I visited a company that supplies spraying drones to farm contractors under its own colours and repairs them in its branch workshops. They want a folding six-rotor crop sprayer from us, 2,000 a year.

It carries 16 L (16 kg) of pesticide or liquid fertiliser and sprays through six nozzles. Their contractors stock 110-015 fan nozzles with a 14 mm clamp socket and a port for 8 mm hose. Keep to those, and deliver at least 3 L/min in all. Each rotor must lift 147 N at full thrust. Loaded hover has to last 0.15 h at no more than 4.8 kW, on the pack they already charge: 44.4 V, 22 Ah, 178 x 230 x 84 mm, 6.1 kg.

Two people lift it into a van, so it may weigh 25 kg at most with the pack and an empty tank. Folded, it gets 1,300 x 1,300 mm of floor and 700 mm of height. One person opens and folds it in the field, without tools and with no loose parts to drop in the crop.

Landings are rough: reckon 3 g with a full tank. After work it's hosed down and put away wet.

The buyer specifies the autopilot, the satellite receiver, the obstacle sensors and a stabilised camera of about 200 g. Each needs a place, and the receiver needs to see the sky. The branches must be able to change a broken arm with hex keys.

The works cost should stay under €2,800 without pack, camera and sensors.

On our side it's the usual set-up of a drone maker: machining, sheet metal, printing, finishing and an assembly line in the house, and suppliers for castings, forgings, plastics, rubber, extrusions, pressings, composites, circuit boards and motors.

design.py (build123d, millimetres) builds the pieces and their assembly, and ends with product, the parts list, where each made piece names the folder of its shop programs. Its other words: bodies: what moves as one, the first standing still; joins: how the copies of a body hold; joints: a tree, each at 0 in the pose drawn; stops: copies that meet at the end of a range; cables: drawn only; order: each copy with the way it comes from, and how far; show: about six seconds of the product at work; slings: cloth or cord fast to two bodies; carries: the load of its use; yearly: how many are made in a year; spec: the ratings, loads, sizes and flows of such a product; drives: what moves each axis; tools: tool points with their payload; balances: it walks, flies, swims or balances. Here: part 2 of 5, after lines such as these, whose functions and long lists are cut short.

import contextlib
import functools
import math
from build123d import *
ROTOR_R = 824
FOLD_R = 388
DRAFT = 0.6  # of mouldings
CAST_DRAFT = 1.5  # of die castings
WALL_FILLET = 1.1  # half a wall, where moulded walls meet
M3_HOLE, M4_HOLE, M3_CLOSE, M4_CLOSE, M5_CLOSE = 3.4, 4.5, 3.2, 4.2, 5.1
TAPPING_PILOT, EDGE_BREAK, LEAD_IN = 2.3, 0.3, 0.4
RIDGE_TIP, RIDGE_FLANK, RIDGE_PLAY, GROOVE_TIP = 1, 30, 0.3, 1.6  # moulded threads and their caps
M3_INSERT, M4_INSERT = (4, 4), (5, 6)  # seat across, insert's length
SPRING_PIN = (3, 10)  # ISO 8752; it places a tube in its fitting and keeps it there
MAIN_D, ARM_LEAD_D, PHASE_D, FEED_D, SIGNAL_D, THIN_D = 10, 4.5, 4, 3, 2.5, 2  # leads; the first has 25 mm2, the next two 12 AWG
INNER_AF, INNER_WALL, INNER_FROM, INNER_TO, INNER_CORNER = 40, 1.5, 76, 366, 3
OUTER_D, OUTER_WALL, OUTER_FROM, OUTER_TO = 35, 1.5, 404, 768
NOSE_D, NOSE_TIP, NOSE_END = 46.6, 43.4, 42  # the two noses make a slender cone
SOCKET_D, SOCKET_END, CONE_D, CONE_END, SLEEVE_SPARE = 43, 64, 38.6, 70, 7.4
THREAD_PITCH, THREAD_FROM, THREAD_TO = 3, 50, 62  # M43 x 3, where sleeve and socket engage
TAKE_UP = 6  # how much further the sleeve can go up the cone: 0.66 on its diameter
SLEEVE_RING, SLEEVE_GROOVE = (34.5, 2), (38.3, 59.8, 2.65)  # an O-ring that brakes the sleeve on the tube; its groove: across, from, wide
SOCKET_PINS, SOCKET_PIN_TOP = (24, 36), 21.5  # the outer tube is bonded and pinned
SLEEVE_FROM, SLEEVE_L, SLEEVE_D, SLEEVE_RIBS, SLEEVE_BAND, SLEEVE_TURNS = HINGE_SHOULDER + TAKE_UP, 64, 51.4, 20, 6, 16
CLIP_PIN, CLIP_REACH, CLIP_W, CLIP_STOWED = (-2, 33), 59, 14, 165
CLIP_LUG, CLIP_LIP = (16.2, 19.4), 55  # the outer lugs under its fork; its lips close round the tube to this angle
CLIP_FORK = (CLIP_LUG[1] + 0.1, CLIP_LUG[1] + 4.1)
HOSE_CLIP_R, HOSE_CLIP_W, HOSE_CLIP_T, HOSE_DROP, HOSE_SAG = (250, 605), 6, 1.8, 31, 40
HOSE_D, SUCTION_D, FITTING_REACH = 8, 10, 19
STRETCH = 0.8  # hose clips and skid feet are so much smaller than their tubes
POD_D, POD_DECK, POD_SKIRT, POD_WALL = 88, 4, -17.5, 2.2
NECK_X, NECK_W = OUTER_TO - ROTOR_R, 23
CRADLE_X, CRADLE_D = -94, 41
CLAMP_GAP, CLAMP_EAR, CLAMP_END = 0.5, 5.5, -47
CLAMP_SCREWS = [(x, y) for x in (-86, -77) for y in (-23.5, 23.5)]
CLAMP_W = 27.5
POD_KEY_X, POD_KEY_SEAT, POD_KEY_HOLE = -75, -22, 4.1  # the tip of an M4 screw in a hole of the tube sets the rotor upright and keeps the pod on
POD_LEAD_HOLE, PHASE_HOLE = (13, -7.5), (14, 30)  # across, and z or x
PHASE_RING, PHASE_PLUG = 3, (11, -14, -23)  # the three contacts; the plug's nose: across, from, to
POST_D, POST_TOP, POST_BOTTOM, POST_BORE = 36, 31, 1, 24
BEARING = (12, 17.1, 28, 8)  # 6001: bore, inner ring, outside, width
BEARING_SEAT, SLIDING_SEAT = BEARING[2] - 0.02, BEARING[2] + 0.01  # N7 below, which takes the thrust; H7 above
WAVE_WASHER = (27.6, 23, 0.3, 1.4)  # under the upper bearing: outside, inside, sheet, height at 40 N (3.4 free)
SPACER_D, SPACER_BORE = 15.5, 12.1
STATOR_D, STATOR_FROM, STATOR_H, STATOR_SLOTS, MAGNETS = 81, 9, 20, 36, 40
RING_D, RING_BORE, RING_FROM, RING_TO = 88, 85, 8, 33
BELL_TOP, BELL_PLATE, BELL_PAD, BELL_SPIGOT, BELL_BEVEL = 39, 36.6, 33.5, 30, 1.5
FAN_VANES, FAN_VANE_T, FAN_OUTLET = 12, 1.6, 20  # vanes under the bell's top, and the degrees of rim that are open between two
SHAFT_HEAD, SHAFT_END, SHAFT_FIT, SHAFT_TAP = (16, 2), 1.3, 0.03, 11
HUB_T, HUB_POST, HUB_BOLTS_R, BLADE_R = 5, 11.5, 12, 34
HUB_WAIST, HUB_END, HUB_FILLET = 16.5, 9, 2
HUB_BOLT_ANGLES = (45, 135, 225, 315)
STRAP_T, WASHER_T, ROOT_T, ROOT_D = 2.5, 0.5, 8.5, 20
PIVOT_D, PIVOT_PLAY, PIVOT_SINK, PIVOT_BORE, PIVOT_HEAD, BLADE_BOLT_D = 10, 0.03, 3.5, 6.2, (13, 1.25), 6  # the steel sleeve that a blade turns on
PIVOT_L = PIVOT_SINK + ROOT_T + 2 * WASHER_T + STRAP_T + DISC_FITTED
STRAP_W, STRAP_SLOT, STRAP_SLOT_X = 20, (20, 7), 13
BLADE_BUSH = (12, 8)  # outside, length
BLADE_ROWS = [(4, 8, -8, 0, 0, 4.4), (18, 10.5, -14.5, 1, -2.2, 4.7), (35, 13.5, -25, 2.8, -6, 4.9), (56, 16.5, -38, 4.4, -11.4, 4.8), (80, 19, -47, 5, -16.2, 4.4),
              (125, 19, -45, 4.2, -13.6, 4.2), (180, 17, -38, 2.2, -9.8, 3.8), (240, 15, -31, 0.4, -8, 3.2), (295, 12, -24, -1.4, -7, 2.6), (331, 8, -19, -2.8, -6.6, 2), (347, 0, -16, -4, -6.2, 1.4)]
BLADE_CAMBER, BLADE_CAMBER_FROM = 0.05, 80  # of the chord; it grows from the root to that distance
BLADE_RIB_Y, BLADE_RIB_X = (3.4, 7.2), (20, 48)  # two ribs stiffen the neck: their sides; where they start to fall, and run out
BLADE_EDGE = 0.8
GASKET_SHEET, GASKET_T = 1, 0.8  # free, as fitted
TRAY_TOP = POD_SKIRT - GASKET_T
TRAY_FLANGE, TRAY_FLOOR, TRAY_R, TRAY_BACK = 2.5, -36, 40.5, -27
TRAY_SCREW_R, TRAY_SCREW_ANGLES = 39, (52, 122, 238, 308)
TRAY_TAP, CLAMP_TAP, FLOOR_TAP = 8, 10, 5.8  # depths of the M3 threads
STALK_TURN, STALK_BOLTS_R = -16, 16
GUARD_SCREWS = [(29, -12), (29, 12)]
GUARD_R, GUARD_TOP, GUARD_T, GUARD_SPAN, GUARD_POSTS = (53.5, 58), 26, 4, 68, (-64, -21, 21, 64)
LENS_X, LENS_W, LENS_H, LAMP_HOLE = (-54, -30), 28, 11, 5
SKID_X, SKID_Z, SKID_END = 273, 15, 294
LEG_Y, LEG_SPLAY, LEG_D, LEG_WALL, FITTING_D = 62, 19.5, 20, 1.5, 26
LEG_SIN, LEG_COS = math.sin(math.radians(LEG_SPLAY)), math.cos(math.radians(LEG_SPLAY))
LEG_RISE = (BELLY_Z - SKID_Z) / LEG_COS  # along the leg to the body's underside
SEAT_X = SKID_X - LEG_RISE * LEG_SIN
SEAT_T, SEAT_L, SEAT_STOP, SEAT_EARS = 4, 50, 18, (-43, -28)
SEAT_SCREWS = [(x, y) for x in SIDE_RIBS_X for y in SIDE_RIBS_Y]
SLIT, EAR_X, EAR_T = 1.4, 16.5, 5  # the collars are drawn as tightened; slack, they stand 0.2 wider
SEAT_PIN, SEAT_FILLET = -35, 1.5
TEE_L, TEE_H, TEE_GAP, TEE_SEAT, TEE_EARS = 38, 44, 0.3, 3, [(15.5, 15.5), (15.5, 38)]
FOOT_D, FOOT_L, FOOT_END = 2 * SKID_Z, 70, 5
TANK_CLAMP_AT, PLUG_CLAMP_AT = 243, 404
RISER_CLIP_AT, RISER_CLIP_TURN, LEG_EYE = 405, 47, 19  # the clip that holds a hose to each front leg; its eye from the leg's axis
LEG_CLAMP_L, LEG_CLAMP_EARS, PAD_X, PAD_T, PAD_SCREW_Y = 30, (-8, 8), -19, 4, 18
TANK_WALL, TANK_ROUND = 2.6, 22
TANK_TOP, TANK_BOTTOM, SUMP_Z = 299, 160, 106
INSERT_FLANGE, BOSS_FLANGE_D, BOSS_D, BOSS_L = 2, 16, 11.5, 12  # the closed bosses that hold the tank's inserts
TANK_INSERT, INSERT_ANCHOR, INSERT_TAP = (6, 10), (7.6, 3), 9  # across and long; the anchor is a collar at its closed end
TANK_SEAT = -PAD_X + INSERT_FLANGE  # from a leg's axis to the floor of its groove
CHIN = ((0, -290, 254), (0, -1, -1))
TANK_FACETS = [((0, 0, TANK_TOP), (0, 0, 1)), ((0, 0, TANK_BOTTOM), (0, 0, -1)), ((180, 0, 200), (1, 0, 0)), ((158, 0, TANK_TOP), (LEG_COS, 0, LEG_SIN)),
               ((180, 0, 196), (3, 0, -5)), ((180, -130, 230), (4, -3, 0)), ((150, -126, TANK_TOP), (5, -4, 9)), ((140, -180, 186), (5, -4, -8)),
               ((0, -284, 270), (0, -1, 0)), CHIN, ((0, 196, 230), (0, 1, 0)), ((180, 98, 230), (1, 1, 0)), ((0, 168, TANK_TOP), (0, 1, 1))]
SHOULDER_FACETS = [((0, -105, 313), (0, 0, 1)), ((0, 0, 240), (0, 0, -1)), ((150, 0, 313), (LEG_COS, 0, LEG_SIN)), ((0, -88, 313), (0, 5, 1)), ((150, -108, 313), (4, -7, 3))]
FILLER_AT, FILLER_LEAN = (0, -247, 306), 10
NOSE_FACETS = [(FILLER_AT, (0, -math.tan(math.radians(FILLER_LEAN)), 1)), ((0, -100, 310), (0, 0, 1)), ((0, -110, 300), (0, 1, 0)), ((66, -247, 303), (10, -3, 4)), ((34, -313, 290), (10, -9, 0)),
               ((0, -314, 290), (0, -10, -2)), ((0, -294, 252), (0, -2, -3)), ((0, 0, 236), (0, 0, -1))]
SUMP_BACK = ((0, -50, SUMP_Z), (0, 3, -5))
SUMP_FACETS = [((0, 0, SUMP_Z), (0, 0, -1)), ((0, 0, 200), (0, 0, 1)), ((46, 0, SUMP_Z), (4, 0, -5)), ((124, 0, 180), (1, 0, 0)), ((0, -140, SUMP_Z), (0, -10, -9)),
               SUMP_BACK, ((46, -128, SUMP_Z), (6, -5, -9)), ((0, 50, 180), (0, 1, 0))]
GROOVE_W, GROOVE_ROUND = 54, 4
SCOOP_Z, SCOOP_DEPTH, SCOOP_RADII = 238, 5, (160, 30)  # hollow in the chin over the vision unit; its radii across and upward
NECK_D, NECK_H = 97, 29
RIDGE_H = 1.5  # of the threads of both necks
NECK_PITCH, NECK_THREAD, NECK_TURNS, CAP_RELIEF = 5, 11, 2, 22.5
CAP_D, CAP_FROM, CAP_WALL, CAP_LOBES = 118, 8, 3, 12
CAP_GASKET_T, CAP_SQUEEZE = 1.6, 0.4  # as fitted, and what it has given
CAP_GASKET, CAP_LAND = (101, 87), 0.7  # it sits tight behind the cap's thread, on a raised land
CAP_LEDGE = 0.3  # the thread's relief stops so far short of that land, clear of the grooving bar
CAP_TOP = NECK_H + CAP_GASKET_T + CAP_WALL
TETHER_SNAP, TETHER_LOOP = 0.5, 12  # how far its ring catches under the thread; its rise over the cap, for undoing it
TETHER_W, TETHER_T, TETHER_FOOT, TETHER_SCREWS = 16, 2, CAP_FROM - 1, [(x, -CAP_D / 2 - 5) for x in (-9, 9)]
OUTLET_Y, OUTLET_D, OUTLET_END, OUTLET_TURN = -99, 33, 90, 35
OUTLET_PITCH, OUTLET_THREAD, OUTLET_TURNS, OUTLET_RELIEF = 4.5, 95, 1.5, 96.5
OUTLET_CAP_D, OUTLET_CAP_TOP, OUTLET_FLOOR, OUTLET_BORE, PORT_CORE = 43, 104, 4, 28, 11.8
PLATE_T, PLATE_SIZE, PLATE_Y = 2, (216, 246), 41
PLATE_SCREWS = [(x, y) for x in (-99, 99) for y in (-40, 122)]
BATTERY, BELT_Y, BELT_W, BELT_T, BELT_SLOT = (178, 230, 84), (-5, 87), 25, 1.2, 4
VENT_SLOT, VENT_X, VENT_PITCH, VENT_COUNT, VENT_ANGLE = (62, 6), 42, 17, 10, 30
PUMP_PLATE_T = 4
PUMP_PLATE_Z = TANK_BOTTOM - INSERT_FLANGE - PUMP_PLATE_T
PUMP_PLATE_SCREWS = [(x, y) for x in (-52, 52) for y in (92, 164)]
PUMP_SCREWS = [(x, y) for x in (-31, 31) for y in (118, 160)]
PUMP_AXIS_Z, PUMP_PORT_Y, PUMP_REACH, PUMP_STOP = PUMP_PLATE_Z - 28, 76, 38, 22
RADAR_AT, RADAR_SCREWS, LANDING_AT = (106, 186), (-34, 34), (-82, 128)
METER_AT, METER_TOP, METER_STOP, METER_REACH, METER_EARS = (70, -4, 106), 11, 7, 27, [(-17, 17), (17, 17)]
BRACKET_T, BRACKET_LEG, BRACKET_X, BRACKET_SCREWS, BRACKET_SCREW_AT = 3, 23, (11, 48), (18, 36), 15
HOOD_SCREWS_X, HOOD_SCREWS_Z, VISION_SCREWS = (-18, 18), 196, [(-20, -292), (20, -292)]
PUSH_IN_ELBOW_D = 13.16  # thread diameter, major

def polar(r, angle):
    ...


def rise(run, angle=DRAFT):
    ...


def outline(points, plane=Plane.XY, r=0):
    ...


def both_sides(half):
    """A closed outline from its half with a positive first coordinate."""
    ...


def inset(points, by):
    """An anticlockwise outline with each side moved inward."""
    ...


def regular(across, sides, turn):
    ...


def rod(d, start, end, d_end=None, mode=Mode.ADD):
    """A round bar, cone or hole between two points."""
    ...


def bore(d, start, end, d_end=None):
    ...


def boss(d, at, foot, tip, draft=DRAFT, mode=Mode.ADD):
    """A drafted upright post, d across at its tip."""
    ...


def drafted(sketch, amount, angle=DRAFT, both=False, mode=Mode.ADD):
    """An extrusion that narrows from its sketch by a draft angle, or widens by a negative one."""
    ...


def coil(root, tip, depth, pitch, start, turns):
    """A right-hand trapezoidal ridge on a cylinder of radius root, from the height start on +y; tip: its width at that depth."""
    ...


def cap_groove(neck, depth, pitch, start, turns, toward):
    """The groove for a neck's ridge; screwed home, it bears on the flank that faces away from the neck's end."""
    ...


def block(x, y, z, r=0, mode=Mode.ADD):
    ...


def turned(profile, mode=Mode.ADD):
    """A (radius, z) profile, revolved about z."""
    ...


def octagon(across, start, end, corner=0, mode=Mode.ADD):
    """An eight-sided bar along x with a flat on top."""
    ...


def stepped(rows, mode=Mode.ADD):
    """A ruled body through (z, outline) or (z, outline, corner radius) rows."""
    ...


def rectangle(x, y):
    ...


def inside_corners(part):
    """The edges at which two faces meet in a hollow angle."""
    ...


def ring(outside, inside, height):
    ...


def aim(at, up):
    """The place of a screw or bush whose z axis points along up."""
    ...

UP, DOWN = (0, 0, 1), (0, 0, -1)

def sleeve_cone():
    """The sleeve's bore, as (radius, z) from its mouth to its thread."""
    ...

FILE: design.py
def make_lock_sleeve(machined=True):
    """z runs outward along the arm. It screws along the outer hinge half until its cone wedges the two noses together."""
    r, seat, tip, minor = SLEEVE_D / 2, SOCKET_END - SLEEVE_FROM, CONE_END + TAKE_UP - SLEEVE_FROM, (SOCKET_D - THREAD_PITCH) / 2
    crest, start, end = SOCKET_D / 2 if machined else minor, THREAD_FROM - SLEEVE_FROM, THREAD_TO - SLEEVE_FROM
    cone = [(radius - (0 if machined else 0.3), z) for radius, z in sleeve_cone()]
    with BuildPart() as sleeve:
        turned([(r - 0.2, 0), (r, SLEEVE_BAND), (r - 0.5, seat), (22.2, tip + 1), (21.4, SLEEVE_L), (18.2, SLEEVE_L), (18.1, tip + 2),
                (CONE_D / 2 + 0.3, tip + 0.5), (minor, seat + SLEEVE_SPARE), (crest, end), (crest, start), *cone[::-1]])
        if machined:
            bore(NOSE_TIP, (0, 0, end), (0, 0, seat + SLEEVE_SPARE))  # the thread's relief
            bore(SLEEVE_GROOVE[0], (0, 0, SLEEVE_GROOVE[1]), (0, 0, sum(SLEEVE_GROOVE[1:])))
        with BuildPart(mode=Mode.PRIVATE) as rib:
            stepped([(SLEEVE_BAND, rectangle((r - 1, r + 1.2), (-2.3, 2.3))), (seat - 3, rectangle((r - 1, r + 0.7), (-1.7, 1.7))), (seat, rectangle((r - 1.5, r - 0.8), (-1.4, 1.4)))])
        with PolarLocations(0, SLEEVE_RIBS):
            add(rib.part)
    return sleeve.part


def make_arm_clip():
    """x runs from the swivel to the jaw, which springs over a folded arm's tube."""
    (inner, outer), jaw = CLIP_FORK, OUTER_D / 2
    with BuildSketch(Plane.XZ) as side:
        with BuildLine():
            lip, back = Vector(CLIP_REACH, 0) + polar(jaw, CLIP_LIP), Vector(CLIP_REACH, 0) + polar(jaw + 3.2, CLIP_LIP + 5)
            waist = Vector(CLIP_REACH, 0) + polar(jaw + 3.2, 140)
            Polyline((9.5, 0), (9.5, inner), (-7, inner), (-7, outer), (11, outer), (24, waist.Y), waist)
            RadiusArc(waist, back, jaw + 3.2)
            Polyline(back, back + (12, 4.2), back + (12.9, 1.6), lip)
            RadiusArc(lip, (CLIP_REACH - jaw, 0), -jaw)
            mirror(about=Plane.XZ)
        make_face()
    with BuildPart() as clip:
        drafted(side.sketch, CLIP_W / 2, both=True)
        windows = [rectangle((x, x + 6.5), (z - 3, z + 3)) for x in (12.8, 21.8, 30.8) for z in (-8, 0, 8) if x < 30 or not z]
        windows += [[(30.8, side * 5), (38.8, side * 5), (41.4, side * 11), (30.8, side * 11)] for side in (1, -1)]
        windows += [[(12.8, side * 13.2), (19, side * 13.2), (12.8, side * 18)] for side in (1, -1)]
        for window in windows:
            drafted(outline(window, Plane.XZ), CLIP_W / 2, -DRAFT, both=True, mode=Mode.SUBTRACT)
        bore(M4_CLOSE, (0, 0, -outer), (0, 0, outer))
    return clip.part


def hose_clip(tube, drop, eight_sided=False):
    """An elastic band that is stretched over its tube, with an eye below for a hose or leads; x along the tube."""
    half = HOSE_CLIP_W / 2
    with BuildPart() as clip:
        if eight_sided:
            octagon(tube + 2 * HOSE_CLIP_T, -half, half, INNER_CORNER + HOSE_CLIP_T)
        else:
            rod(tube + 2 * HOSE_CLIP_T, (-half, 0, 0), (half, 0, 0))
        block((-half, half), (-2, 2), (-drop, 0))
        rod(HOSE_D + 2 * HOSE_CLIP_T + 0.4, (-half, 0, -drop), (half, 0, -drop))
        bore(HOSE_D + 0.4, (-half, 0, -drop), (half, 0, -drop))
        if eight_sided:
            octagon(tube - STRETCH, -half, half, INNER_CORNER, Mode.SUBTRACT)
        else:
            bore(tube - STRETCH, (-half, 0, 0), (half, 0, 0))
    return clip.part


def make_inner_hose_clip():
    return hose_clip(INNER_AF, HOSE_DROP, eight_sided=True)


def make_outer_hose_clip():
    return hose_clip(OUTER_D, HOSE_DROP)


def make_tube(outside, wall, length):
    with BuildPart() as tube:
        add(ring(outside, outside - 2 * wall, length))
        chamfer(tube.edges().filter_by(GeomType.CIRCLE).group_by(SortBy.RADIUS)[-1], LEAD_IN)
    return tube.part


def make_outer_tube():
    key = ROTOR_R + POD_KEY_X
    with BuildPart() as tube:
        add(aim((OUTER_FROM, 0, 0), (1, 0, 0)) * make_tube(OUTER_D, OUTER_WALL, OUTER_TO - OUTER_FROM))
        for x in SOCKET_PINS:
            bore(SPRING_PIN[0], (FOLD_R + x, 0, 0), (FOLD_R + x, -OUTER_D, 0))
        bore(POD_KEY_HOLE, (key, 0, 0), (key, 0, -OUTER_D))
    return tube.part


# ======================================================================== pod and rotor

TRAY_SCREWS = [polar(TRAY_SCREW_R, angle) for angle in TRAY_SCREW_ANGLES]
STALK_BOLTS = [polar(STALK_BOLTS_R, STALK_TURN + 45 + 90 * k) for k in range(4)]
HUB_BOLTS = [polar(HUB_BOLTS_R, angle) for angle in HUB_BOLT_ANGLES]
UPPER_BEARING_Z = POST_TOP - BEARING[3]
UPPER_SHOULDER = UPPER_BEARING_Z - WAVE_WASHER[3]
SPACER_L = UPPER_BEARING_Z - POST_BOTTOM - BEARING[3]
PHASES = [polar(PHASE_RING, 120 * k) for k in range(3)]


def pod_plan(z, less=0.0):
    """The round housing with its neck toward the tube."""
    with BuildSketch(Plane.XY.offset(z)) as plan:
        Circle(POD_D / 2 - less)
        Polygon((NECK_X + less, less - NECK_W), (-20, less - NECK_W - 9), (-20, NECK_W + 9 - less), (NECK_X + less, NECK_W - less), align=None)
    return plan.sketch


def make_pod_base(machined=True):
    depth, stock = POD_DECK - POD_SKIRT, 0 if machined else 0.4
    with BuildPart() as base:
        drafted(pod_plan(POD_SKIRT, rise(depth, 1)), depth, -1)
        rod(CRADLE_D, (CRADLE_X, 0, 0), (NECK_X + 1.5, 0, 0))
        extrude(outline([(NECK_X - 0.1, POD_SKIRT), (NECK_X - 0.5, -CRADLE_D), (NECK_X + 2, -CRADLE_D), (NECK_X + 2, POD_SKIRT)], Plane.XZ), amount=NECK_W, both=True, mode=Mode.SUBTRACT)
        extrude(outline(both_sides([(CRADLE_D / 2 - 1.5, -6), (CRADLE_D / 2 + 1.5, POD_DECK - 2)]), Plane.YZ.offset(CRADLE_X)), amount=NECK_X + 1.5 - CRADLE_X)
        shelf = both_sides([(CLAMP_W, CRADLE_X), (CLAMP_W, -70), (NECK_W, NECK_X + 1)])
        extrude(outline([(x, y) for y, x in shelf], Plane.XY.offset(POD_DECK - 3)), amount=3)
        for at in CLAMP_SCREWS:
            boss(6.6, at, POD_DECK, POD_DECK - CLAMP_TAP, CAST_DRAFT)
        boss(9, (POD_KEY_X, 0), -OUTER_D / 2, POD_KEY_SEAT, 3)
        split(bisect_by=Plane.XY.offset(POD_DECK), keep=Keep.BOTTOM)
        drafted(pod_plan(POD_SKIRT, POD_WALL + rise(depth, 1)), POST_BOTTOM - POD_SKIRT, CAST_DRAFT, mode=Mode.SUBTRACT)
        for at in TRAY_SCREWS:
            boss(6.4, at, POST_BOTTOM, POD_SKIRT, CAST_DRAFT)
        for angle in TRAY_SCREW_ANGLES:  # webs from those bosses to the wall
            drafted(Rot(0, 0, angle) * outline(rectangle((TRAY_SCREW_R - 1, TRAY_SCREW_R + 3.4), (-3, 3)), Plane.XY.offset(POD_SKIRT)), POST_BOTTOM - POD_SKIRT, -CAST_DRAFT)
        with BuildPart(mode=Mode.SUBTRACT):
            rod(OUTER_D, (CRADLE_X, 0, 0), (NECK_X + 2, 0, 0))
            extrude(outline(both_sides([(OUTER_D / 2, 0), (OUTER_D / 2 + 0.3, POD_DECK)]), Plane.YZ.offset(CRADLE_X)), amount=NECK_X + 2 - CRADLE_X)
            split(bisect_by=Plane((NECK_X, 0, -OUTER_D / 2), z_dir=(1, 0, -rise(1, CAST_DRAFT))), keep=Keep.BOTTOM)
        bore(POD_LEAD_HOLE[0], (NECK_X - 1, 0, POD_LEAD_HOLE[1]), (NECK_X + 6, 0, POD_LEAD_HOLE[1]))
        bore(PHASE_HOLE[0], (PHASE_HOLE[1], 0, POST_BOTTOM - 1), (PHASE_HOLE[1], 0, POD_DECK))
        # The stator's post, with a seat for a 6001 bearing at each end
        post, seat, waist, lower, lean = POST_D / 2 + stock, BEARING_SEAT / 2 - stock, POST_BORE / 2, POST_BOTTOM + BEARING[3], 0 if machined else 0.25
        lead, upper = LEAD_IN if machined else 0.01, SLIDING_SEAT / 2 - stock
        turned([(0, POD_DECK - 1), (POST_D / 2 + 1.7, POD_DECK - 1), (POST_D / 2 + 1.5, STATOR_FROM), (post + 2 * lean, STATOR_FROM), (post, POST_TOP - lead), (post - lead, POST_TOP), (0, POST_TOP)])
        turned([(0, POST_BOTTOM), (seat + lead, POST_BOTTOM), (seat, POST_BOTTOM + lead), (seat - lean, lower), (waist + 0.4, lower), (waist, UPPER_SHOULDER), (upper - lean, UPPER_SHOULDER),
                (upper, POST_TOP - lead), (upper + lead, POST_TOP), (0, POST_TOP)], Mode.SUBTRACT)
        if machined:  # tapped M4 and M3
            bore(4, (POD_KEY_X, 0, POD_KEY_SEAT), (POD_KEY_X, 0, 0))
            for at in CLAMP_SCREWS:
                bore(3, (*at, POD_DECK), (*at, POD_DECK - CLAMP_TAP))
            for at in TRAY_SCREWS:
                bore(3, (*at, POD_SKIRT), (*at, POD_SKIRT + TRAY_TAP))
                bore(2.5, (*at, POD_SKIRT), (*at, POD_SKIRT + TRAY_TAP + 2))
    return base.part


def make_pod_clamp():
    foot = POD_DECK + CLAMP_GAP
    with BuildPart() as clamp:
        rod(CRADLE_D, (CRADLE_X, 0, 0), (CLAMP_END, 0, 0))
        drafted(outline(rectangle((CRADLE_X + 2, -71), (-CLAMP_W, CLAMP_W)), Plane.XY.offset(foot), 2.5), CLAMP_EAR, CAST_DRAFT)
        split(bisect_by=Plane((CRADLE_X, 0, foot), z_dir=(1, 0, -rise(1, CAST_DRAFT))), keep=Keep.TOP)
        split(bisect_by=Plane.XY.offset(foot), keep=Keep.TOP)
        extrude(outline([(CLAMP_END, foot), (CLAMP_END + 1, foot), (CLAMP_END + 1, 25), (CLAMP_END - 0.8, 25)], Plane.XZ), amount=30, both=True, mode=Mode.SUBTRACT)
        with BuildPart(mode=Mode.SUBTRACT):
            rod(OUTER_D, (CRADLE_X, 0, 0), (CLAMP_END, 0, 0))
            split(bisect_by=Plane((CLAMP_END - 2.4, 0, foot), z_dir=(1, 0, 0.06)), keep=Keep.BOTTOM)
        for at in CLAMP_SCREWS:
            boss(M3_HOLE, at, foot + CLAMP_EAR, foot, 2, Mode.SUBTRACT)
    return clamp.part


def tub_plan(z, less=0.0):
    with BuildSketch(Plane.XY.offset(z)) as plan:
        Circle(TRAY_R - less)
        split(bisect_by=Plane.YZ.offset(TRAY_BACK + less), keep=Keep.TOP)
        with Locations(*TRAY_SCREWS):
            Circle(4.2 + less, mode=Mode.SUBTRACT)
    return plan.sketch


def make_pod_tray(tapped=True):
    under = TRAY_TOP - TRAY_FLANGE
    with BuildPart() as tray:
        extrude(pod_plan(under, 0.4), amount=TRAY_FLANGE)
        drafted(tub_plan(under), -(under - TRAY_FLOOR), CAST_DRAFT)
        drafted(tub_plan(TRAY_TOP, 2), -(TRAY_TOP - TRAY_FLOOR - POD_WALL), CAST_DRAFT, mode=Mode.SUBTRACT)
        for y, reach in ((25, 13), (29.5, 13), (34, 12)):  # cooling fins
            for side in (1, -1):
                drafted(outline(rectangle((-reach, reach), (side * y - 1, side * y + 1)), Plane.XY.offset(TRAY_FLOOR)), -3, 5)
        for at in (*STALK_BOLTS, *GUARD_SCREWS):
            boss(6.2, at, TRAY_FLOOR + 1, TRAY_FLOOR + 8.5, 3)
            if tapped:  # M3
                bore(3, (*at, TRAY_FLOOR), (*at, TRAY_FLOOR + FLOOR_TAP))
                bore(2.5, (*at, TRAY_FLOOR), (*at, TRAY_FLOOR + FLOOR_TAP + 1))
        for d, at in [*((M3_HOLE, at) for at in TRAY_SCREWS), (LAMP_HOLE, (LENS_X[1] - 6, 0))]:
            bore(d, (*at, under), (*at, TRAY_TOP))
    return tray.part


def make_pod_gasket():
    with BuildPart() as gasket:
        with BuildSketch():
            add(pod_plan(0))
            add(pod_plan(0, 3.5), mode=Mode.SUBTRACT)
            with Locations(*TRAY_SCREWS):
                Circle(4.9)
                Circle(M3_HOLE / 2, mode=Mode.SUBTRACT)
        extrude(amount=GASKET_SHEET)
    return gasket.part


def make_pod_guard():
    """A cage whose posts lean out, so that it draws straight up."""
    (low, high), floor = GUARD_R, TRAY_FLOOR - GUARD_T
    with BuildPart() as guard:
        for profile in ([(41, floor), (low, floor), (low, TRAY_FLOOR), (41, TRAY_FLOOR)], [(high, GUARD_TOP), (high + 5.5, GUARD_TOP), (high + 5.2, GUARD_TOP + GUARD_T), (high, GUARD_TOP + GUARD_T)]):
            revolve(Rot(0, 0, -GUARD_SPAN) * outline(profile, Plane.XZ), Axis.Z, 2 * GUARD_SPAN)
        extrude(outline([(24, -16), (36, -26), (44, -18), (44, 18), (36, 26), (24, 16)], Plane.XY.offset(floor)), amount=GUARD_T)
        for angle in GUARD_POSTS:
            ends = ((floor, low - 0.2), (GUARD_TOP + GUARD_T, high + 0.2))
            loft([Pos(*polar(r, angle), z) * Rot(0, 0, angle) * outline(regular(5.2, 6, 30)) for z, r in ends], ruled=True)
        for at in GUARD_SCREWS:
            bore(M3_HOLE, (*at, floor), (*at, TRAY_FLOOR))
    return guard.part


def make_lamp_lens():
    top, plan = TRAY_TOP - TRAY_FLANGE, rectangle(LENS_X, (-LENS_W / 2, LENS_W / 2))
    with BuildPart() as lens:
        stepped([(top, plan, 5), (top - LENS_H + 3, inset(plan, 0.8), 4.6), (top - LENS_H, inset(plan, 3.5), 3)])
        stepped([(top, inset(plan, 1.8), 3.2), (top - LENS_H + 3.8, inset(plan, 2.5), 2.9), (top - LENS_H + 1.8, inset(plan, 4.3), 2.2)], Mode.SUBTRACT)
        fillet(inside_corners(lens.part), WALL_FILLET)
    return lens.part


def make_bell_cap(machined=True):
    """A centrifugal fan: it draws air in under the flux ring and up through the stator, and throws it out between the feet that carry the ring."""
    r, plate, stock = RING_D / 2, BELL_PLATE, 0 if machined else 0.5
    spigot, hole, lean = RING_BORE / 2 - 0.02 + stock, BEARING[0] / 2 - stock, 0 if machined else 0.2
    with BuildPart() as vane:
        drafted(outline(rectangle((17, 40.5), (-FAN_VANE_T / 2 - 0.15, FAN_VANE_T / 2 + 0.15)), Plane.XY.offset(plate)), BELL_PAD - plate, 3)
    with BuildPart() as outlet:
        drafted(outline([polar(radius, side * FAN_OUTLET / 2) for radius, side in ((36, -1), (48, -1), (48, 1), (36, 1))], Plane.XY.offset(plate)), BELL_SPIGOT - plate, -2)
    with BuildPart() as cap:
        turned([(hole, POST_TOP - stock), (8, POST_TOP - stock), (8.4, BELL_PAD), (16.5, BELL_PAD), (18, plate), (39.4, plate), (40.4, BELL_SPIGOT), (spigot - lean - LEAD_IN, BELL_SPIGOT),
                (spigot - lean, BELL_SPIGOT + LEAD_IN), (spigot, RING_TO - stock), (r + stock - lean, RING_TO - stock), (r + stock, plate), (r + stock - lean, BELL_TOP - BELL_BEVEL + 2 * stock),
                (r - BELL_BEVEL + 2 * stock, BELL_TOP + stock), (hole + lean, BELL_TOP + stock)])
        with PolarLocations(0, FAN_VANES):
            add(vane.part)
        with PolarLocations(0, FAN_VANES, start_angle=180 / FAN_VANES):
            add(outlet.part, mode=Mode.SUBTRACT)
        if machined:  # tapped M3
            for at in HUB_BOLTS:
                bore(3, (*at, BELL_PAD), (*at, BELL_TOP))
    return cap.part


def make_flux_ring():
    with BuildPart() as part:
        turned([(RING_BORE / 2, RING_FROM), (RING_D / 2, RING_FROM), (RING_D / 2, RING_TO), (RING_BORE / 2, RING_TO)])
        chamfer(part.edges().group_by(Axis.Z)[-1], EDGE_BREAK)
    return part.part


def make_rotor_shaft():
    r, (head, high) = BEARING[0] / 2, SHAFT_HEAD
    with BuildPart() as shaft:
        turned([(0, SHAFT_END), (r - LEAD_IN, SHAFT_END), (r, SHAFT_END + LEAD_IN), (r, POST_TOP), (r + SHAFT_FIT / 2, POST_TOP + 0.1), (r + SHAFT_FIT / 2, BELL_TOP), (head / 2 - 0.05, BELL_TOP),
                (head / 2 - 0.05, BELL_TOP + high - LEAD_IN), (head / 2 - 0.05 - LEAD_IN, BELL_TOP + high), (0, BELL_TOP + high)])
        bore(5, (0, 0, SHAFT_END), (0, 0, SHAFT_END + SHAFT_TAP))  # tapped M5
        bore(4.2, (0, 0, SHAFT_END), (0, 0, SHAFT_END + SHAFT_TAP + 2.5))
    return shaft.part


def make_bearing_spacer():
    with BuildPart() as spacer:
        turned(rectangle((SPACER_BORE / 2, SPACER_D / 2), (0, SPACER_L)))
        chamfer(spacer.edges().group_by(Axis.Z)[-1], EDGE_BREAK)
    return spacer.part


def hub_plan():
    slant = math.degrees(math.acos((HUB_WAIST - HUB_END) / BLADE_R))
    (x, y), (u, v) = polar(HUB_WAIST, slant), polar(HUB_END, slant)
    with BuildSketch() as plan:
        with BuildLine():
            for side in (1, -1):
                ThreePointArc((-x, side * y), (0, side * HUB_WAIST), (x, side * y))
                ThreePointArc((side * (BLADE_R + u), v), (side * (BLADE_R + HUB_END), 0), (side * (BLADE_R + u), -v))
                for end in (1, -1):
                    Line((end * x, side * y), (end * (BLADE_R + u), side * v))
        make_face()
    return plan.sketch


def make_propeller_hub():
    """z up from the bell's top. Each post takes a pivot sleeve; the strap ties the two sleeves, so that the blades pull against each other."""
    between, floor = BLADE_R - HUB_END, HUB_POST - PIVOT_SINK
    with BuildPart() as hub:
        extrude(hub_plan(), amount=HUB_POST)
        extrude(outline(rectangle((-between, between), (HUB_T, 2 * HUB_POST)), Plane.XZ, HUB_FILLET), amount=2 * HUB_WAIST, both=True, mode=Mode.SUBTRACT)
        with Locations((BLADE_R, 0), (-BLADE_R, 0)):
            bore(BLADE_BOLT_D, (0, 0, 0), (0, 0, floor))  # tapped M6
            bore(PIVOT_D, (0, 0, floor), (0, 0, HUB_POST))
            bore(PIVOT_D, (0, 0, HUB_POST - EDGE_BREAK), (0, 0, HUB_POST), PIVOT_D + 2 * EDGE_BREAK)
        for d, at in [(SHAFT_HEAD[0] + 0.1, (0, 0)), *((M3_HOLE, at) for at in HUB_BOLTS)]:
            bore(d, (*at, 0), (*at, HUB_T))
    return hub.part


def make_pivot_sleeve():
    """z = 0 is its foot. The blade's bolt clamps it solid; its head holds the disc spring that sets the blade's friction."""
    r, (head, high) = (PIVOT_D - PIVOT_PLAY) / 2, PIVOT_HEAD
    with BuildPart() as sleeve:
        turned([(PIVOT_BORE / 2, 0), (r - EDGE_BREAK, 0), (r, EDGE_BREAK), (r, PIVOT_L), (head / 2, PIVOT_L), (head / 2, PIVOT_L + high), (PIVOT_BORE / 2, PIVOT_L + high)])
    return sleeve.part


def make_hub_strap():
    with BuildPart() as strap:
        with BuildSketch():
            SlotCenterToCenter(2 * BLADE_R, STRAP_W)
            with Locations((BLADE_R, 0), (-BLADE_R, 0)):
                Circle(PIVOT_D / 2, mode=Mode.SUBTRACT)
            with Locations((STRAP_SLOT_X, 0), (-STRAP_SLOT_X, 0)):
                SlotOverall(*STRAP_SLOT, mode=Mode.SUBTRACT)
        extrude(amount=STRAP_T)
    return strap.part


def blade_arch(x, chord, share):
    """How far a blade's middle line lies over its chord, at a share of that chord."""
    return BLADE_CAMBER * chord * min(x / BLADE_CAMBER_FROM, 1) * 4 * share * (1 - share)


def blade(hand):
    """x runs from the pivot to the tip."""
    sections = []
    for x, lead, trail, z_lead, z_trail, thick in BLADE_ROWS:
        fullness = ((0, 0), (0.08, 0.58), (0.3, 1), (0.55, 0.86), (0.8, 0.45), (1, 0))
        upper, lower = ([(hand * (lead + (trail - lead) * f), z_lead + (z_trail - z_lead) * f + blade_arch(x, lead - trail, f) + side * (BLADE_EDGE + full * (thick - BLADE_EDGE)) / 2)
                         for f, full in fullness] for side in (1, -1))
        with BuildSketch(Plane.YZ.offset(x)) as section:
            with BuildLine():
                add([Edge.make_spline([Vector(p) for p in side], parameters=[0, 0.12, 0.33, 0.56, 0.8, 1]) for side in (upper, lower)])
                Line(upper[0], lower[0])
                Line(upper[-1], lower[-1])
            make_face()
        sections.append(section.sketch)
    (knee, end), high = BLADE_RIB_X, ROOT_T / 2 - 0.1
    with BuildPart() as ribs:
        for side in (1, -1):
            drafted(outline(rectangle((2, end), sorted(side * y for y in BLADE_RIB_Y))), ROOT_T / 2, 2, both=True)
        extrude(outline([(0, -high), (knee, -high), (end, 0.4), (end, 1), (knee, high), (0, high)], Plane.XZ), amount=ROOT_D, both=True, mode=Mode.INTERSECT)
    with BuildPart() as part:
        loft(sections)
        add(ribs.part)
        for tip in (ROOT_T / 2, -ROOT_T / 2):
            boss(ROOT_D, (0, 0), 0, tip, draft=2)
        bore(BLADE_BUSH[0], (0, 0, -ROOT_T), (0, 0, ROOT_T))
    return part.part


def make_blade_ccw():
    return blade(1)


def make_blade_cw():
    return blade(-1)


def make_stator():
    top = STATOR_FROM + STATOR_H
    with BuildPart() as stator:
        with BuildSketch(Plane.XY.offset(STATOR_FROM)):
            Circle(STATOR_D / 2)
            Circle(POST_D / 2 + 0.03, mode=Mode.SUBTRACT)
            with PolarLocations(STATOR_D / 2, STATOR_SLOTS):
                Rectangle(5, 2, mode=Mode.SUBTRACT)
        extrude(amount=STATOR_H)
        revolve(outline(rectangle((27, 37.8), (STATOR_FROM - 3.5, top + 3.5)), Plane.XZ, 2.5), Axis.Z)  # windings
        with PolarLocations(22.8, 6, start_angle=30):
            bore(6, (0, 0, STATOR_FROM), (0, 0, top))
    return stator.part


def make_magnet_ring():
    with BuildPart() as magnets:
        with BuildSketch(Plane.XY.offset(STATOR_FROM)):
            Circle(RING_BORE / 2 - 0.03)
            Circle(STATOR_D / 2 + 0.4, mode=Mode.SUBTRACT)
            with PolarLocations(STATOR_D / 2 + 0.4, MAGNETS):
                Rectangle(2, 1.2, mode=Mode.SUBTRACT)
        extrude(amount=STATOR_H)
    return magnets.part


def phase_nose(play=0.0):
    """The nose of the motor's plug, keyed by a flat."""
    across, start, end = PHASE_PLUG
    with BuildPart() as nose:
        rod(across + 2 * play, (0, 0, start), (0, 0, end - play))
        split(bisect_by=Plane.YZ.offset(-4.3 - play), keep=Keep.TOP)
    return nose.part

def make_phase_plug():
    """Potted into the pod's deck with the stator's three leads; it mates with the speed controller as the tray is closed."""
    with BuildPart() as plug:
        add(phase_nose())
        chamfer(plug.edges().group_by(Axis.Z)[0], EDGE_BREAK)
        rod(PHASE_HOLE[0] - 0.1, (0, 0, PHASE_PLUG[1]), (0, 0, POD_DECK))
        rod(PHASE_HOLE[0] + 2.5, (0, 0, POD_DECK), (0, 0, POD_DECK + 1))
        for at in PHASES:
            bore(PHASE_D, (*at, PHASE_PLUG[2]), (*at, POD_DECK + 1))
    return plug.part


def make_speed_controller():
    foot = TRAY_FLOOR + 8.5
    with BuildPart() as controller:
        extrude(outline(both_sides([(14, -29), (30, -16), (30, 16), (14, 29)])[:4] + [(-12, 29), (-22, 20), (-22, -20), (-12, -29)], Plane.XY.offset(foot)), amount=1.6)
        with GridLocations(8, 44, 3, 2):  # transistors, on the tray's floor
            add(Solid.make_box(6, 8, foot - TRAY_FLOOR - POD_WALL, Plane((-3, -4, TRAY_FLOOR + POD_WALL))))
        for y in (-20, 20):  # capacitors
            rod(12.5, (-10, y, foot + 7.6), (15, y, foot + 7.6))
        rod(PHASE_HOLE[0], (PHASE_HOLE[1], 0, foot), (PHASE_HOLE[1], 0, PHASE_PLUG[1]))  # socket for the motor's plug
        add(Pos(PHASE_HOLE[1], 0) * phase_nose(0.1), mode=Mode.SUBTRACT)
        block((-21, -14), (-10, 10), (foot, foot + 6), 1)  # terminals
    return controller.part


def make_arm_lamp():
    top = TRAY_TOP - TRAY_FLANGE
    with BuildPart() as lamp:
        block((LENS_X[0] + 4, LENS_X[1] - 9), (-9, 9), (top - 1.6, top), 1)
        for y in (-4.5, 4.5):
            block((LENS_X[0] + 7, LENS_X[0] + 12), (y - 2.5, y + 2.5), (top - 3.2, top - 1))
    return lamp.part


# ======================================================================== landing gear

def slit(low, high):
    with BuildPart() as room:
        block((0, 60), (-SLIT / 2, SLIT / 2), (low, high))
    return room.part


def slit_clamp(low, high, ears):
    """Ears and slit on the outboard side of a leg socket; the screws come from +y into inserts, which bear on shoulders."""
    reach = SLIT / 2 + EAR_T
    with BuildPart() as lugs:
        for z in ears:
            rod(8, (EAR_X, -reach, z), (EAR_X, reach, z))
        extrude(outline([(10.5, low), (EAR_X, ears[0] - 4), (EAR_X, ears[1] + 4), (10.5, high)], Plane.XZ), amount=reach - 1, both=True)
    add(lugs.part)
    for z in ears:
        bore(M3_HOLE, (EAR_X, -reach, z), (EAR_X, reach, z))
        bore(M3_INSERT[0], (EAR_X, M3_INSERT[1] - reach, z), (EAR_X, -reach, z))
    add(slit(low - 2, high + 2), mode=Mode.SUBTRACT)


SEAT_FACE = Plane(origin=(0, 0, 0), x_dir=(LEG_COS, 0, -LEG_SIN), z_dir=(LEG_SIN, 0, LEG_COS))  # the body's underside, seen from a leg seat
SEAT_HOLES = [(x - SEAT_X, y - LEG_Y) for x, y in SEAT_SCREWS]


def make_leg_seat(drilled=True):
    """z runs up the leg to the body's underside."""
    with BuildPart() as seat:
        drafted(outline(rectangle((-30, 13.5), (-25, 25)), Plane.XY.offset(15), 5), -30, 1)
        split(bisect_by=SEAT_FACE.offset(-SEAT_T), keep=Keep.TOP)
        boss(FITTING_D, (0, 0), 8, -SEAT_L)
        loft([outline(rectangle((-reach, -10.5), (-w, w)), Plane.XY.offset(z)) for z, reach, w in ((10, 28, 1.7), (-32, 12.5, 1.2))], ruled=True)  # gusset
        split(bisect_by=SEAT_FACE, keep=Keep.BOTTOM)
        fillet(inside_corners(seat.part), SEAT_FILLET)
        slit_clamp(-SEAT_L, -SEAT_STOP - 2, SEAT_EARS)
        bore(LEG_D, (0, 0, -SEAT_L), (0, 0, -SEAT_STOP))
        bore(LEG_D, (0, 0, 0.6 - SEAT_L), (0, 0, -SEAT_L), LEG_D + 1.2)
        bore(LEG_D - 2, (0, 0, -SEAT_STOP), (0, 0, 10), LEG_D - 1)
        if drilled:
            bore(SPRING_PIN[0], (0, 0, SEAT_PIN), (0, FITTING_D, SEAT_PIN))
            for x, y in SEAT_HOLES:
                bore(M4_HOLE, SEAT_FACE.from_local_coords((x, y, 1)), SEAT_FACE.from_local_coords((x, y, -SEAT_T - 1)))
    return seat.part


def make_leg_clamp():
    """Holds the tank, or the main plug, to a leg."""
    half = LEG_CLAMP_L / 2
    with BuildPart() as clamp:
        for tip in (half, -half):
            boss(FITTING_D - 0.3, (0, 0), 0, tip)
        drafted(outline(rectangle((PAD_X + 1, PAD_X + PAD_T), (-PAD_SCREW_Y - 5, PAD_SCREW_Y + 5))), half, both=True)
        block((PAD_X, PAD_X + 2), (-PAD_SCREW_Y - 4.8, PAD_SCREW_Y + 4.8), (-half, half))
        for side in (1, -1):
            drafted(outline([(PAD_X + 3, side * 7), (-6, side * 7), (-6, side * 10), (PAD_X + 3, side * 10)]), half, both=True)
            bore(M4_HOLE, (PAD_X, side * PAD_SCREW_Y, 0), (PAD_X + PAD_T, side * PAD_SCREW_Y, 0))
        slit_clamp(-half, half, LEG_CLAMP_EARS)
        bore(LEG_D, (0, 0, -half), (0, 0, half))
        bore(LEG_D, (0, 0, half - 0.6), (0, 0, half), LEG_D + 1.2)
        bore(SPRING_PIN[0], (0, 0, 0), (PAD_X, 0, 0))
    return clamp.part


def make_leg():
    """z = 0 is the skid's axis. Its two holes take the pins of the seat and of the tank's clamp."""
    with BuildPart() as leg:
        add(Pos(0, 0, LEG_D / 2) * make_tube(LEG_D, LEG_WALL, LEG_RISE - SEAT_STOP - LEG_D / 2))
        bore(SPRING_PIN[0], (0, 0, LEG_RISE + SEAT_PIN), (0, LEG_D, LEG_RISE + SEAT_PIN))
        bore(SPRING_PIN[0], (0, 0, TANK_CLAMP_AT), (-LEG_D, 0, TANK_CLAMP_AT))
    return leg.part


def make_leg_clip():
    return hose_clip(LEG_D, LEG_EYE)


def make_tee_half():
    """Two of these, screwed from both sides, clamp a leg to its skid."""
    with BuildPart() as tee:
        rod(FITTING_D, (0, -TEE_L / 2, 0), (0, TEE_L / 2, 0))
        rod(FITTING_D - 0.4, (0, 0, 0), (0, 0, TEE_H))
        for (y, z), side in zip(TEE_EARS, (1, -1)):
            for at, high, hole in ((side * y, TEE_SEAT, 3.2), (-side * y, 7, TAPPING_PILOT)):
                rod(7, (0, at, z), (high, at, z), 6.6)
                rod(6, (0, at * 0.78, z - 3 * (z < 20)), (TEE_SEAT - 0.3, at * 0.78, z - 3 * (z < 20)), 5.6)
                bore(hole, (0, at, z), (high, at, z))
        bore(LEG_D, (0, -TEE_L, 0), (0, TEE_L, 0))
        bore(LEG_D, (0, 0, 0), (0, 0, TEE_H))
        split(bisect_by=Plane.YZ.offset(TEE_GAP), keep=Keep.TOP)
    return tee.part


def make_skid_foot():
    r = FOOT_D / 2
    with BuildPart() as foot:
        turned([(0, 0), (r, 0), (r, FOOT_L - 4), (r - 2.5, FOOT_L), (LEG_D / 2 + 0.5, FOOT_L), ((LEG_D - STRETCH) / 2, FOOT_L - 1.5), ((LEG_D - STRETCH) / 2, FOOT_END), (0, FOOT_END)])
        fillet(foot.edges().group_by(Axis.Z)[0], 3)
    return foot.part


# ======================================================================== tank and spray gear

def leg_frame(side, y):
    """z up the leg from the skid's axis, x outboard."""
    return Pos(side * SKID_X, y, SKID_Z) * Rot(0, 0, 90 - 90 * side) * Rot(0, -LEG_SPLAY, 0)


LEGS = [leg_frame(side, y) for side in (1, -1) for y in (-LEG_Y, LEG_Y)]
FILLER = Pos(*FILLER_AT) * Rot(FILLER_LEAN, 0, 0)
CHIN_FACE = Plane(origin=CHIN[0], x_dir=(1, 0, 0), z_dir=CHIN[1])
HOOD_FACE = CHIN_FACE.offset(INSERT_FLANGE)
# Where inserts sit: the origin is on the tank's skin and z points out of it
CLAMP_INSERTS = [leg * aim((-TANK_SEAT, y, TANK_CLAMP_AT), (1, 0, 0)) for leg in LEGS for y in (-PAD_SCREW_Y, PAD_SCREW_Y)]
PLATE_INSERTS = [aim((*at, TANK_TOP), UP) for at in PLATE_SCREWS]
PUMP_INSERTS = [aim((*at, TANK_BOTTOM), DOWN) for at in PUMP_PLATE_SCREWS]
HOOD_INSERTS = [aim((x, CHIN[0][1] + CHIN[0][2] - HOOD_SCREWS_Z, HOOD_SCREWS_Z), CHIN[1]) for x in HOOD_SCREWS_X]
BRACKET_SLOPE = Vector(SUMP_BACK[1]).get_angle(Vector(DOWN))
BRACKET_Z = METER_AT[2] + METER_TOP + BRACKET_T
BRACKET = Pos(0, SUMP_BACK[0][1] + (BRACKET_Z - SUMP_Z + INSERT_FLANGE / math.cos(math.radians(BRACKET_SLOPE))) / rise(1, BRACKET_SLOPE), BRACKET_Z)  # at its bend
BRACKET_INSERTS = [BRACKET * Rot(BRACKET_SLOPE, 0, 0) * aim((x, -BRACKET_SCREW_AT, INSERT_FLANGE), DOWN) for x in BRACKET_SCREWS]
METER_HOLES = [(METER_AT[0] + x, METER_AT[1] + y - BRACKET.position.Y) for x, y in METER_EARS]
TANK_INSERTS = CLAMP_INSERTS + PLATE_INSERTS + PUMP_INSERTS + HOOD_INSERTS + BRACKET_INSERTS


def faceted(facets, wall):
    """A block cut by facets on both sides, with all its edges rounded."""
    with BuildPart() as part:
        Box(800, 800, 800)
        for (x, y, z), (i, j, k) in facets:
            for side in (1, -1) if i else (1,):
                split(bisect_by=Plane((side * x, y, z), z_dir=(side * i, j, k)).offset(-TANK_ROUND), keep=Keep.BOTTOM)
        offset(amount=TANK_ROUND - wall, kind=Kind.ARC)
    return part.part


def scoop(wall):
    """The barrel that hollows the chin."""
    wide, tall = SCOOP_RADII
    half = Vector(0, tall - wide) + polar(wide + wall, 65)
    with BuildPart() as barrel:
        with BuildSketch():
            with BuildLine():
                ThreePointArc((-half.X, half.Y), (0, tall + wall), half)
                Polyline(half, (half.X, 0), (-half.X, 0), (-half.X, half.Y))
            make_face()
        revolve(axis=Axis.X)
    return Pos(Vector(0, CHIN[0][1] + CHIN[0][2] - SCOOP_Z, SCOOP_Z) + CHIN_FACE.z_dir * (tall - SCOOP_DEPTH)) * barrel.part


@functools.cache
def tank_form(wall):
    """The tank's outside, or with a wall the room in it."""
    with BuildPart() as form:
        for facets in (TANK_FACETS, SHOULDER_FACETS, NOSE_FACETS, SUMP_FACETS):
            add(faceted(facets, wall))
        add(scoop(wall), mode=Mode.SUBTRACT)
        groove = inset([(-TANK_SEAT, -GROOVE_W / 2), (30, -GROOVE_W / 2 - 20), (30, GROOVE_W / 2 + 20), (-TANK_SEAT, GROOVE_W / 2)], -wall)
        for leg in LEGS:
            extrude(leg * outline(groove, Plane.XY.offset(150), 2 + wall), amount=220, mode=Mode.SUBTRACT)
            fillet(form.edges(Select.NEW), GROOVE_ROUND - wall)
        for neck, foot, length in ((NECK_D, FILLER, NECK_H + wall), (OUTLET_D, aim((0, OUTLET_Y, SUMP_Z), DOWN), SUMP_Z - OUTLET_END - wall)):
            with Locations(foot):
                rod(neck - 2 * wall, (0, 0, -20), (0, 0, length))
            if wall:  # the skin rounds off inside the neck's foot
                fillet([edge for edge in form.edges(Select.NEW) if edge.length > 0.1], 2.8)
        if not wall:
            add([FILLER * ridge for ridge in coil(NECK_D / 2, RIDGE_TIP, RIDGE_H, NECK_PITCH, NECK_THREAD, NECK_TURNS)])
            add([Pos(0, OUTLET_Y) * ridge for ridge in coil(OUTLET_D / 2, RIDGE_TIP, RIDGE_H, OUTLET_PITCH, OUTLET_THREAD, OUTLET_TURNS)])
    return form.part


def make_tank(drilled=True):
    """The battery's recess runs across the whole top, so that the halves of the mould can part"""
    with BuildPart() as tank:
        add(tank_form(0))
        add(tank_form(TANK_WALL), mode=Mode.SUBTRACT)
        if drilled:
            bore(OUTLET_BORE, (0, OUTLET_Y, OUTLET_END), (0, OUTLET_Y, SUMP_Z + 5))
            with Locations(*TANK_INSERTS):
                bore(BOSS_D, (0, 0, 1), (0, 0, -BOSS_L))
    return tank.part


def insert_form():
    (across, long), (anchor, high) = TANK_INSERT, INSERT_ANCHOR
    with BuildPart() as form:
        turned([(0, -long), (anchor / 2 - 0.5, -long), (anchor / 2, 0.5 - long), (anchor / 2, high - long), (across / 2, high - long + 0.3), (across / 2, 0), (0, 0)])
    return form.part


def make_tank_insert():
    with BuildPart() as insert:
        add(insert_form())
        bore(4, (0, 0, 0), (0, 0, -INSERT_TAP))
    return insert.part


def make_tank_boss():
    """A closed cup of the tank's plastic, moulded over its insert and spin-welded into the wall by flange and shank; z = 0 is its outer face."""
    r, end = BOSS_D / 2, BOSS_D / 2 - rise(BOSS_L - INSERT_FLANGE)
    with BuildPart() as cup:
        turned([(0, 0), (BOSS_FLANGE_D / 2, 0), (BOSS_FLANGE_D / 2 - 0.1, -INSERT_FLANGE), (r, -INSERT_FLANGE), (end, 0.8 - BOSS_L), (end - 0.8, -BOSS_L), (0, -BOSS_L)])
        add(insert_form(), mode=Mode.SUBTRACT)
    return cup.part


def make_filler_cap(machined=True):
    """z up the filler neck from the tank's top; the boss in the middle holds the vent."""
    inside, skirt, r, under = NECK_D / 2 + RIDGE_PLAY, NECK_D / 2 + 4, CAP_D / 2, CAP_TOP - CAP_WALL
    land = NECK_D / 2 - TANK_WALL - 0.6
    with BuildPart() as cap:
        turned([(inside + 0.8, CAP_FROM), (skirt + 0.7, CAP_FROM), (skirt + 1, under - 10), (r - 1.5, under - 10), (r - 2, CAP_TOP - 2), (r - 4, CAP_TOP), (13, CAP_TOP), (12.5, CAP_TOP + 3), (2, CAP_TOP + 3),
                (2, under + 3), (10, under + 3), (10.4, under + CAP_LAND), (land - 0.3, under + CAP_LAND), (land, under), (inside, under), (inside, CAP_FROM + 0.8)])
        turned([(skirt - 0.1, CAP_TOP + 1), (skirt + 0.1, under - 7.5), (r - 4, under - 7.5), (r - 4.3, CAP_TOP + 1)], Mode.SUBTRACT)
        with PolarLocations(r - 2.6, CAP_LOBES):  # grips
            drafted(outline(rectangle((-4.6, 2.6), (-1.6, 1.6)), Plane.XY.offset(under - 10)), 10.5, 2)
        with PolarLocations(0, 3, start_angle=90):  # spokes
            drafted(outline(rectangle((12, inside), (-1.5, 1.5)), Plane.XY.offset(CAP_TOP)), 1.8, 8)
        if machined:
            add(cap_groove(NECK_D, RIDGE_H, NECK_PITCH, NECK_THREAD - NECK_PITCH, NECK_TURNS + 1.5, 1), mode=Mode.SUBTRACT)
            deep = RIDGE_H + 0.1  # the relief's near side is bevelled, so that the thread runs out blunt
            turned([(0, CAP_RELIEF - deep - 1), (inside - 1, CAP_RELIEF - deep - 1), (inside + deep, CAP_RELIEF), (inside + deep, under - CAP_LEDGE), (0, under - CAP_LEDGE)], Mode.SUBTRACT)
    return cap.part


def make_tether_ring():
    """Snaps over the neck's thread, and stays clear of the cap; its lug takes the tether's two screws."""
    r = NECK_D / 2 + RIDGE_H
    with BuildPart() as collar:
        turned([(r + 0.4, 0), (r + 3.4, 0), (r + 3.5, 3), (r + 3.3, TETHER_FOOT), (r - TETHER_SNAP + 0.1, TETHER_FOOT), (r - TETHER_SNAP, 3)])
        block((-13, 13), (-CAP_D / 2 - 9, -r - 2), (1, 5), 2)
        for at in TETHER_SCREWS:
            boss(7, at, 4, TETHER_FOOT, 2)
        for at in TETHER_SCREWS:
            bore(TAPPING_PILOT, (*at, 1), (*at, TETHER_FOOT))
    return collar.part


def make_tether():
    foot, eye, out = TETHER_FOOT, CAP_TOP + 3, -CAP_D / 2 - 6
    with BuildPart() as tether:
        with BuildSketch(Plane.YZ):
            with BuildLine():
                path = FilletPolyline((out, foot), (out, eye + TETHER_LOOP), (-29, eye + TETHER_LOOP), (-13, eye + TETHER_T / 2), (8, eye + TETHER_T / 2), radius=13)
                offset(path, TETHER_T / 2, kind=Kind.INTERSECTION)
            make_face()
        extrude(amount=TETHER_W / 2 - 2.5, both=True)
        split(bisect_by=Plane.XY.offset(foot), keep=Keep.TOP)
        block((-13, 13), (out - 3, out + 5), (foot, foot + TETHER_T))
        for at in TETHER_SCREWS:
            bore(M3_CLOSE, (*at, foot), (*at, foot + TETHER_T))
        bore(4.4, (0, 0, eye), (0, 0, eye + TETHER_T))
    return tether.part


def make_vent():
    """Its split, barbed stem holds the tether's eye to the cap."""
    barb = -CAP_WALL - TETHER_T - 0.05
    with BuildPart() as vent:
        turned([(0.75, barb - 2.5), (1.6, barb - 2.5), (2.35, barb), (1.95, barb), (1.95, 0), (7.5, 0), (7.5, 1.6), (6, 3), (0.75, 3)])
        block((-0.45, 0.45), (-3, 3), (barb - 2.5, -1), mode=Mode.SUBTRACT)
    return vent.part


def make_outlet_cap(machined=True):
    """Its port is G1/4."""
    floor, inside, port = OUTLET_END - CAP_GASKET_T, OUTLET_D / 2 + RIDGE_PLAY, (PUSH_IN_ELBOW_D if machined else PORT_CORE) / 2
    with BuildPart() as cap:
        turned([(port, floor - OUTLET_FLOOR - 4), (10, floor - OUTLET_FLOOR - 4), (10.3, floor - OUTLET_FLOOR), (OUTLET_CAP_D / 2 - 1.4, floor - OUTLET_FLOOR), (OUTLET_CAP_D / 2 - 0.4, floor - 3), (OUTLET_CAP_D / 2, OUTLET_CAP_TOP),
                (inside + 0.6, OUTLET_CAP_TOP), (inside, OUTLET_CAP_TOP - 0.6), (inside, floor), (port, floor)])
        with PolarLocations(OUTLET_CAP_D / 2 + 0.8, 18):
            boss(3.2, (0, 0), floor - OUTLET_FLOOR, OUTLET_CAP_TOP - 2, draft=1, mode=Mode.SUBTRACT)
        if machined:
            add(cap_groove(OUTLET_D, RIDGE_H, OUTLET_PITCH, OUTLET_THREAD, OUTLET_TURNS + 1.5, -1), mode=Mode.SUBTRACT)
            bore(2 * (inside + RIDGE_H + 0.1), (0, 0, OUTLET_RELIEF), (0, 0, floor + 0.5))
    return cap.part


def make_strainer():
    with BuildPart() as strainer:
        turned([(9.5, -CAP_SQUEEZE), (OUTLET_D / 2 - 0.2, -CAP_SQUEEZE), (OUTLET_D / 2 - 0.2, CAP_GASKET_T), (OUTLET_BORE / 2 + 0.02, CAP_GASKET_T), (OUTLET_BORE / 2 + 0.02, CAP_GASKET_T + 3), (11, 6), (10, 30), (0, 30), (0, 29), (9, 29)])
        for turn in (0, 60, 120):
            add(Rot(0, 0, turn) * Solid.make_box(30, 5, 19, Plane((-15, -2.5, 7))), mode=Mode.SUBTRACT)
    return strainer.part


def make_battery_plate():
    with BuildPart() as plate:
        with BuildSketch():
            with Locations((0, PLATE_Y)):
                RectangleRounded(*PLATE_SIZE, 12)
            for side in (1, -1):
                with Locations((side * VENT_X, PLATE_Y)):
                    with GridLocations(0, VENT_PITCH, 1, VENT_COUNT):
                        SlotOverall(*VENT_SLOT, rotation=side * VENT_ANGLE, mode=Mode.SUBTRACT)
                with Locations(*((side * (BATTERY[0] / 2 + 1), y) for y in BELT_Y)):
                    RectangleRounded(BELT_SLOT, BELT_W + 0.4, 1.5, mode=Mode.SUBTRACT)
            with Locations(*PLATE_SCREWS):
                Circle(M4_HOLE / 2, mode=Mode.SUBTRACT)
        extrude(amount=PLATE_T)
    return plate.part


def make_battery():
    wide, long, high = BATTERY
    with BuildPart() as battery:
        block((-wide / 2, wide / 2), (-long / 2, long / 2), (0, high), 9)
        chamfer(battery.edges().group_by(Axis.Z)[-1], 4)
        for x in (-60, -28, 28, 60):
            for end in (1, -1):
                block((x - 4, x + 4), (end * long / 2 - 2, end * long / 2 + 2), (10, high - 12), mode=Mode.SUBTRACT)
        handle = both_sides([(30, 0), (30, 4), (22, 14)])
        extrude(outline(handle, Plane.YZ.offset(-12).shift_origin((-12, 0, high))), amount=24)
        block((-12, 12), (-19, 19), (high, high + 10), mode=Mode.SUBTRACT)
    return battery.part


def make_battery_strap():
    wide, _, high = BATTERY
    loop = both_sides([(wide / 2, -PLATE_T), (wide / 2, high - 4), (wide / 2 - 4, high)])
    with BuildPart() as strap:
        extrude(outline(inset(loop, -BELT_T), Plane.XZ), amount=BELT_W / 2, both=True)
        extrude(outline(loop, Plane.XZ), amount=BELT_W / 2, both=True, mode=Mode.SUBTRACT)
    return strap.part


RADAR_HOLES = [(RADAR_AT[0], RADAR_AT[1] + y) for y in RADAR_SCREWS]


def make_pump_plate(tapped=True):
    with BuildPart() as plate:
        with BuildSketch():
            Polygon((-100, 104), (-62, 82), (62, 82), (120, 140), (120, 230), (92, 230), (62, 174), (-62, 174), (-100, 152), align=None)
            fillet(vertices(), 6)
            with Locations((0, 128)):
                RectangleRounded(44, 64, 8, mode=Mode.SUBTRACT)
            with Locations((80, 144)):
                RectangleRounded(26, 44, 8, mode=Mode.SUBTRACT)
            with Locations(*PUMP_PLATE_SCREWS):
                Circle(M4_HOLE / 2, mode=Mode.SUBTRACT)
            if tapped:  # M4
                with Locations(*PUMP_SCREWS, *RADAR_HOLES):
                    Circle(2, mode=Mode.SUBTRACT)
        extrude(amount=PUMP_PLATE_T)
    return plate.part


def make_pump():
    """123 x 76 x 52, hanging by its feet; the motor's axis is y."""
    z = PUMP_AXIS_Z
    with BuildPart() as pump:
        rod(48, (0, 108, z), (0, 183, z))
        extrude(outline(rectangle((-24, 24), (z - 24, z + 24)), Plane.XZ.offset(-60), 8), amount=-48)
        block((-38, 38), (110, 168), (PUMP_PLATE_Z - 3, PUMP_PLATE_Z), 4)
        block((-14, 14), (112, 166), (z, PUMP_PLATE_Z))
        rod(16, (-PUMP_REACH, PUMP_PORT_Y, z), (PUMP_REACH, PUMP_PORT_Y, z))
        for side, hose in ((1, SUCTION_D), (-1, HOSE_D)):  # push-in ports
            bore(hose + 0.2, (side * PUMP_STOP, PUMP_PORT_Y, z), (side * PUMP_REACH, PUMP_PORT_Y, z))
            bore(hose + 2, (side * (PUMP_REACH - 4), PUMP_PORT_Y, z), (side * PUMP_REACH, PUMP_PORT_Y, z))
        bore(6.5, (-PUMP_REACH, PUMP_PORT_Y, z), (PUMP_REACH, PUMP_PORT_Y, z))
        bore(6.1, (0, 92, z), (0, 183, z))
        bore(34, (0, 120, z), (0, 172, z))
        bore(24, (0, 92, z), (0, 106, z))
        for at in PUMP_SCREWS:
            bore(M4_HOLE, (*at, PUMP_PLATE_Z - 3), (*at, PUMP_PLATE_Z))
    return pump.part


def make_pump_rotor():
    z = PUMP_AXIS_Z
    with BuildPart() as rotor:
        rod(6, (0, 94, z), (0, 182, z))
        rod(33, (0, 120.1, z), (0, 171.9, z))
        rod(18, (2, 95, z), (2, 103, z))  # eccentric
    return rotor.part


def bracket_shelf(start):
    """The level part of the meter's bracket, from y = start."""
    (left, right), (x, y) = BRACKET_X, METER_HOLES[1]
    return [(left, start), (right, start), (right, 8), (x + 6, y - 8), (x + 6, y + 6), (right - 4, y + 6), (left, 12)]
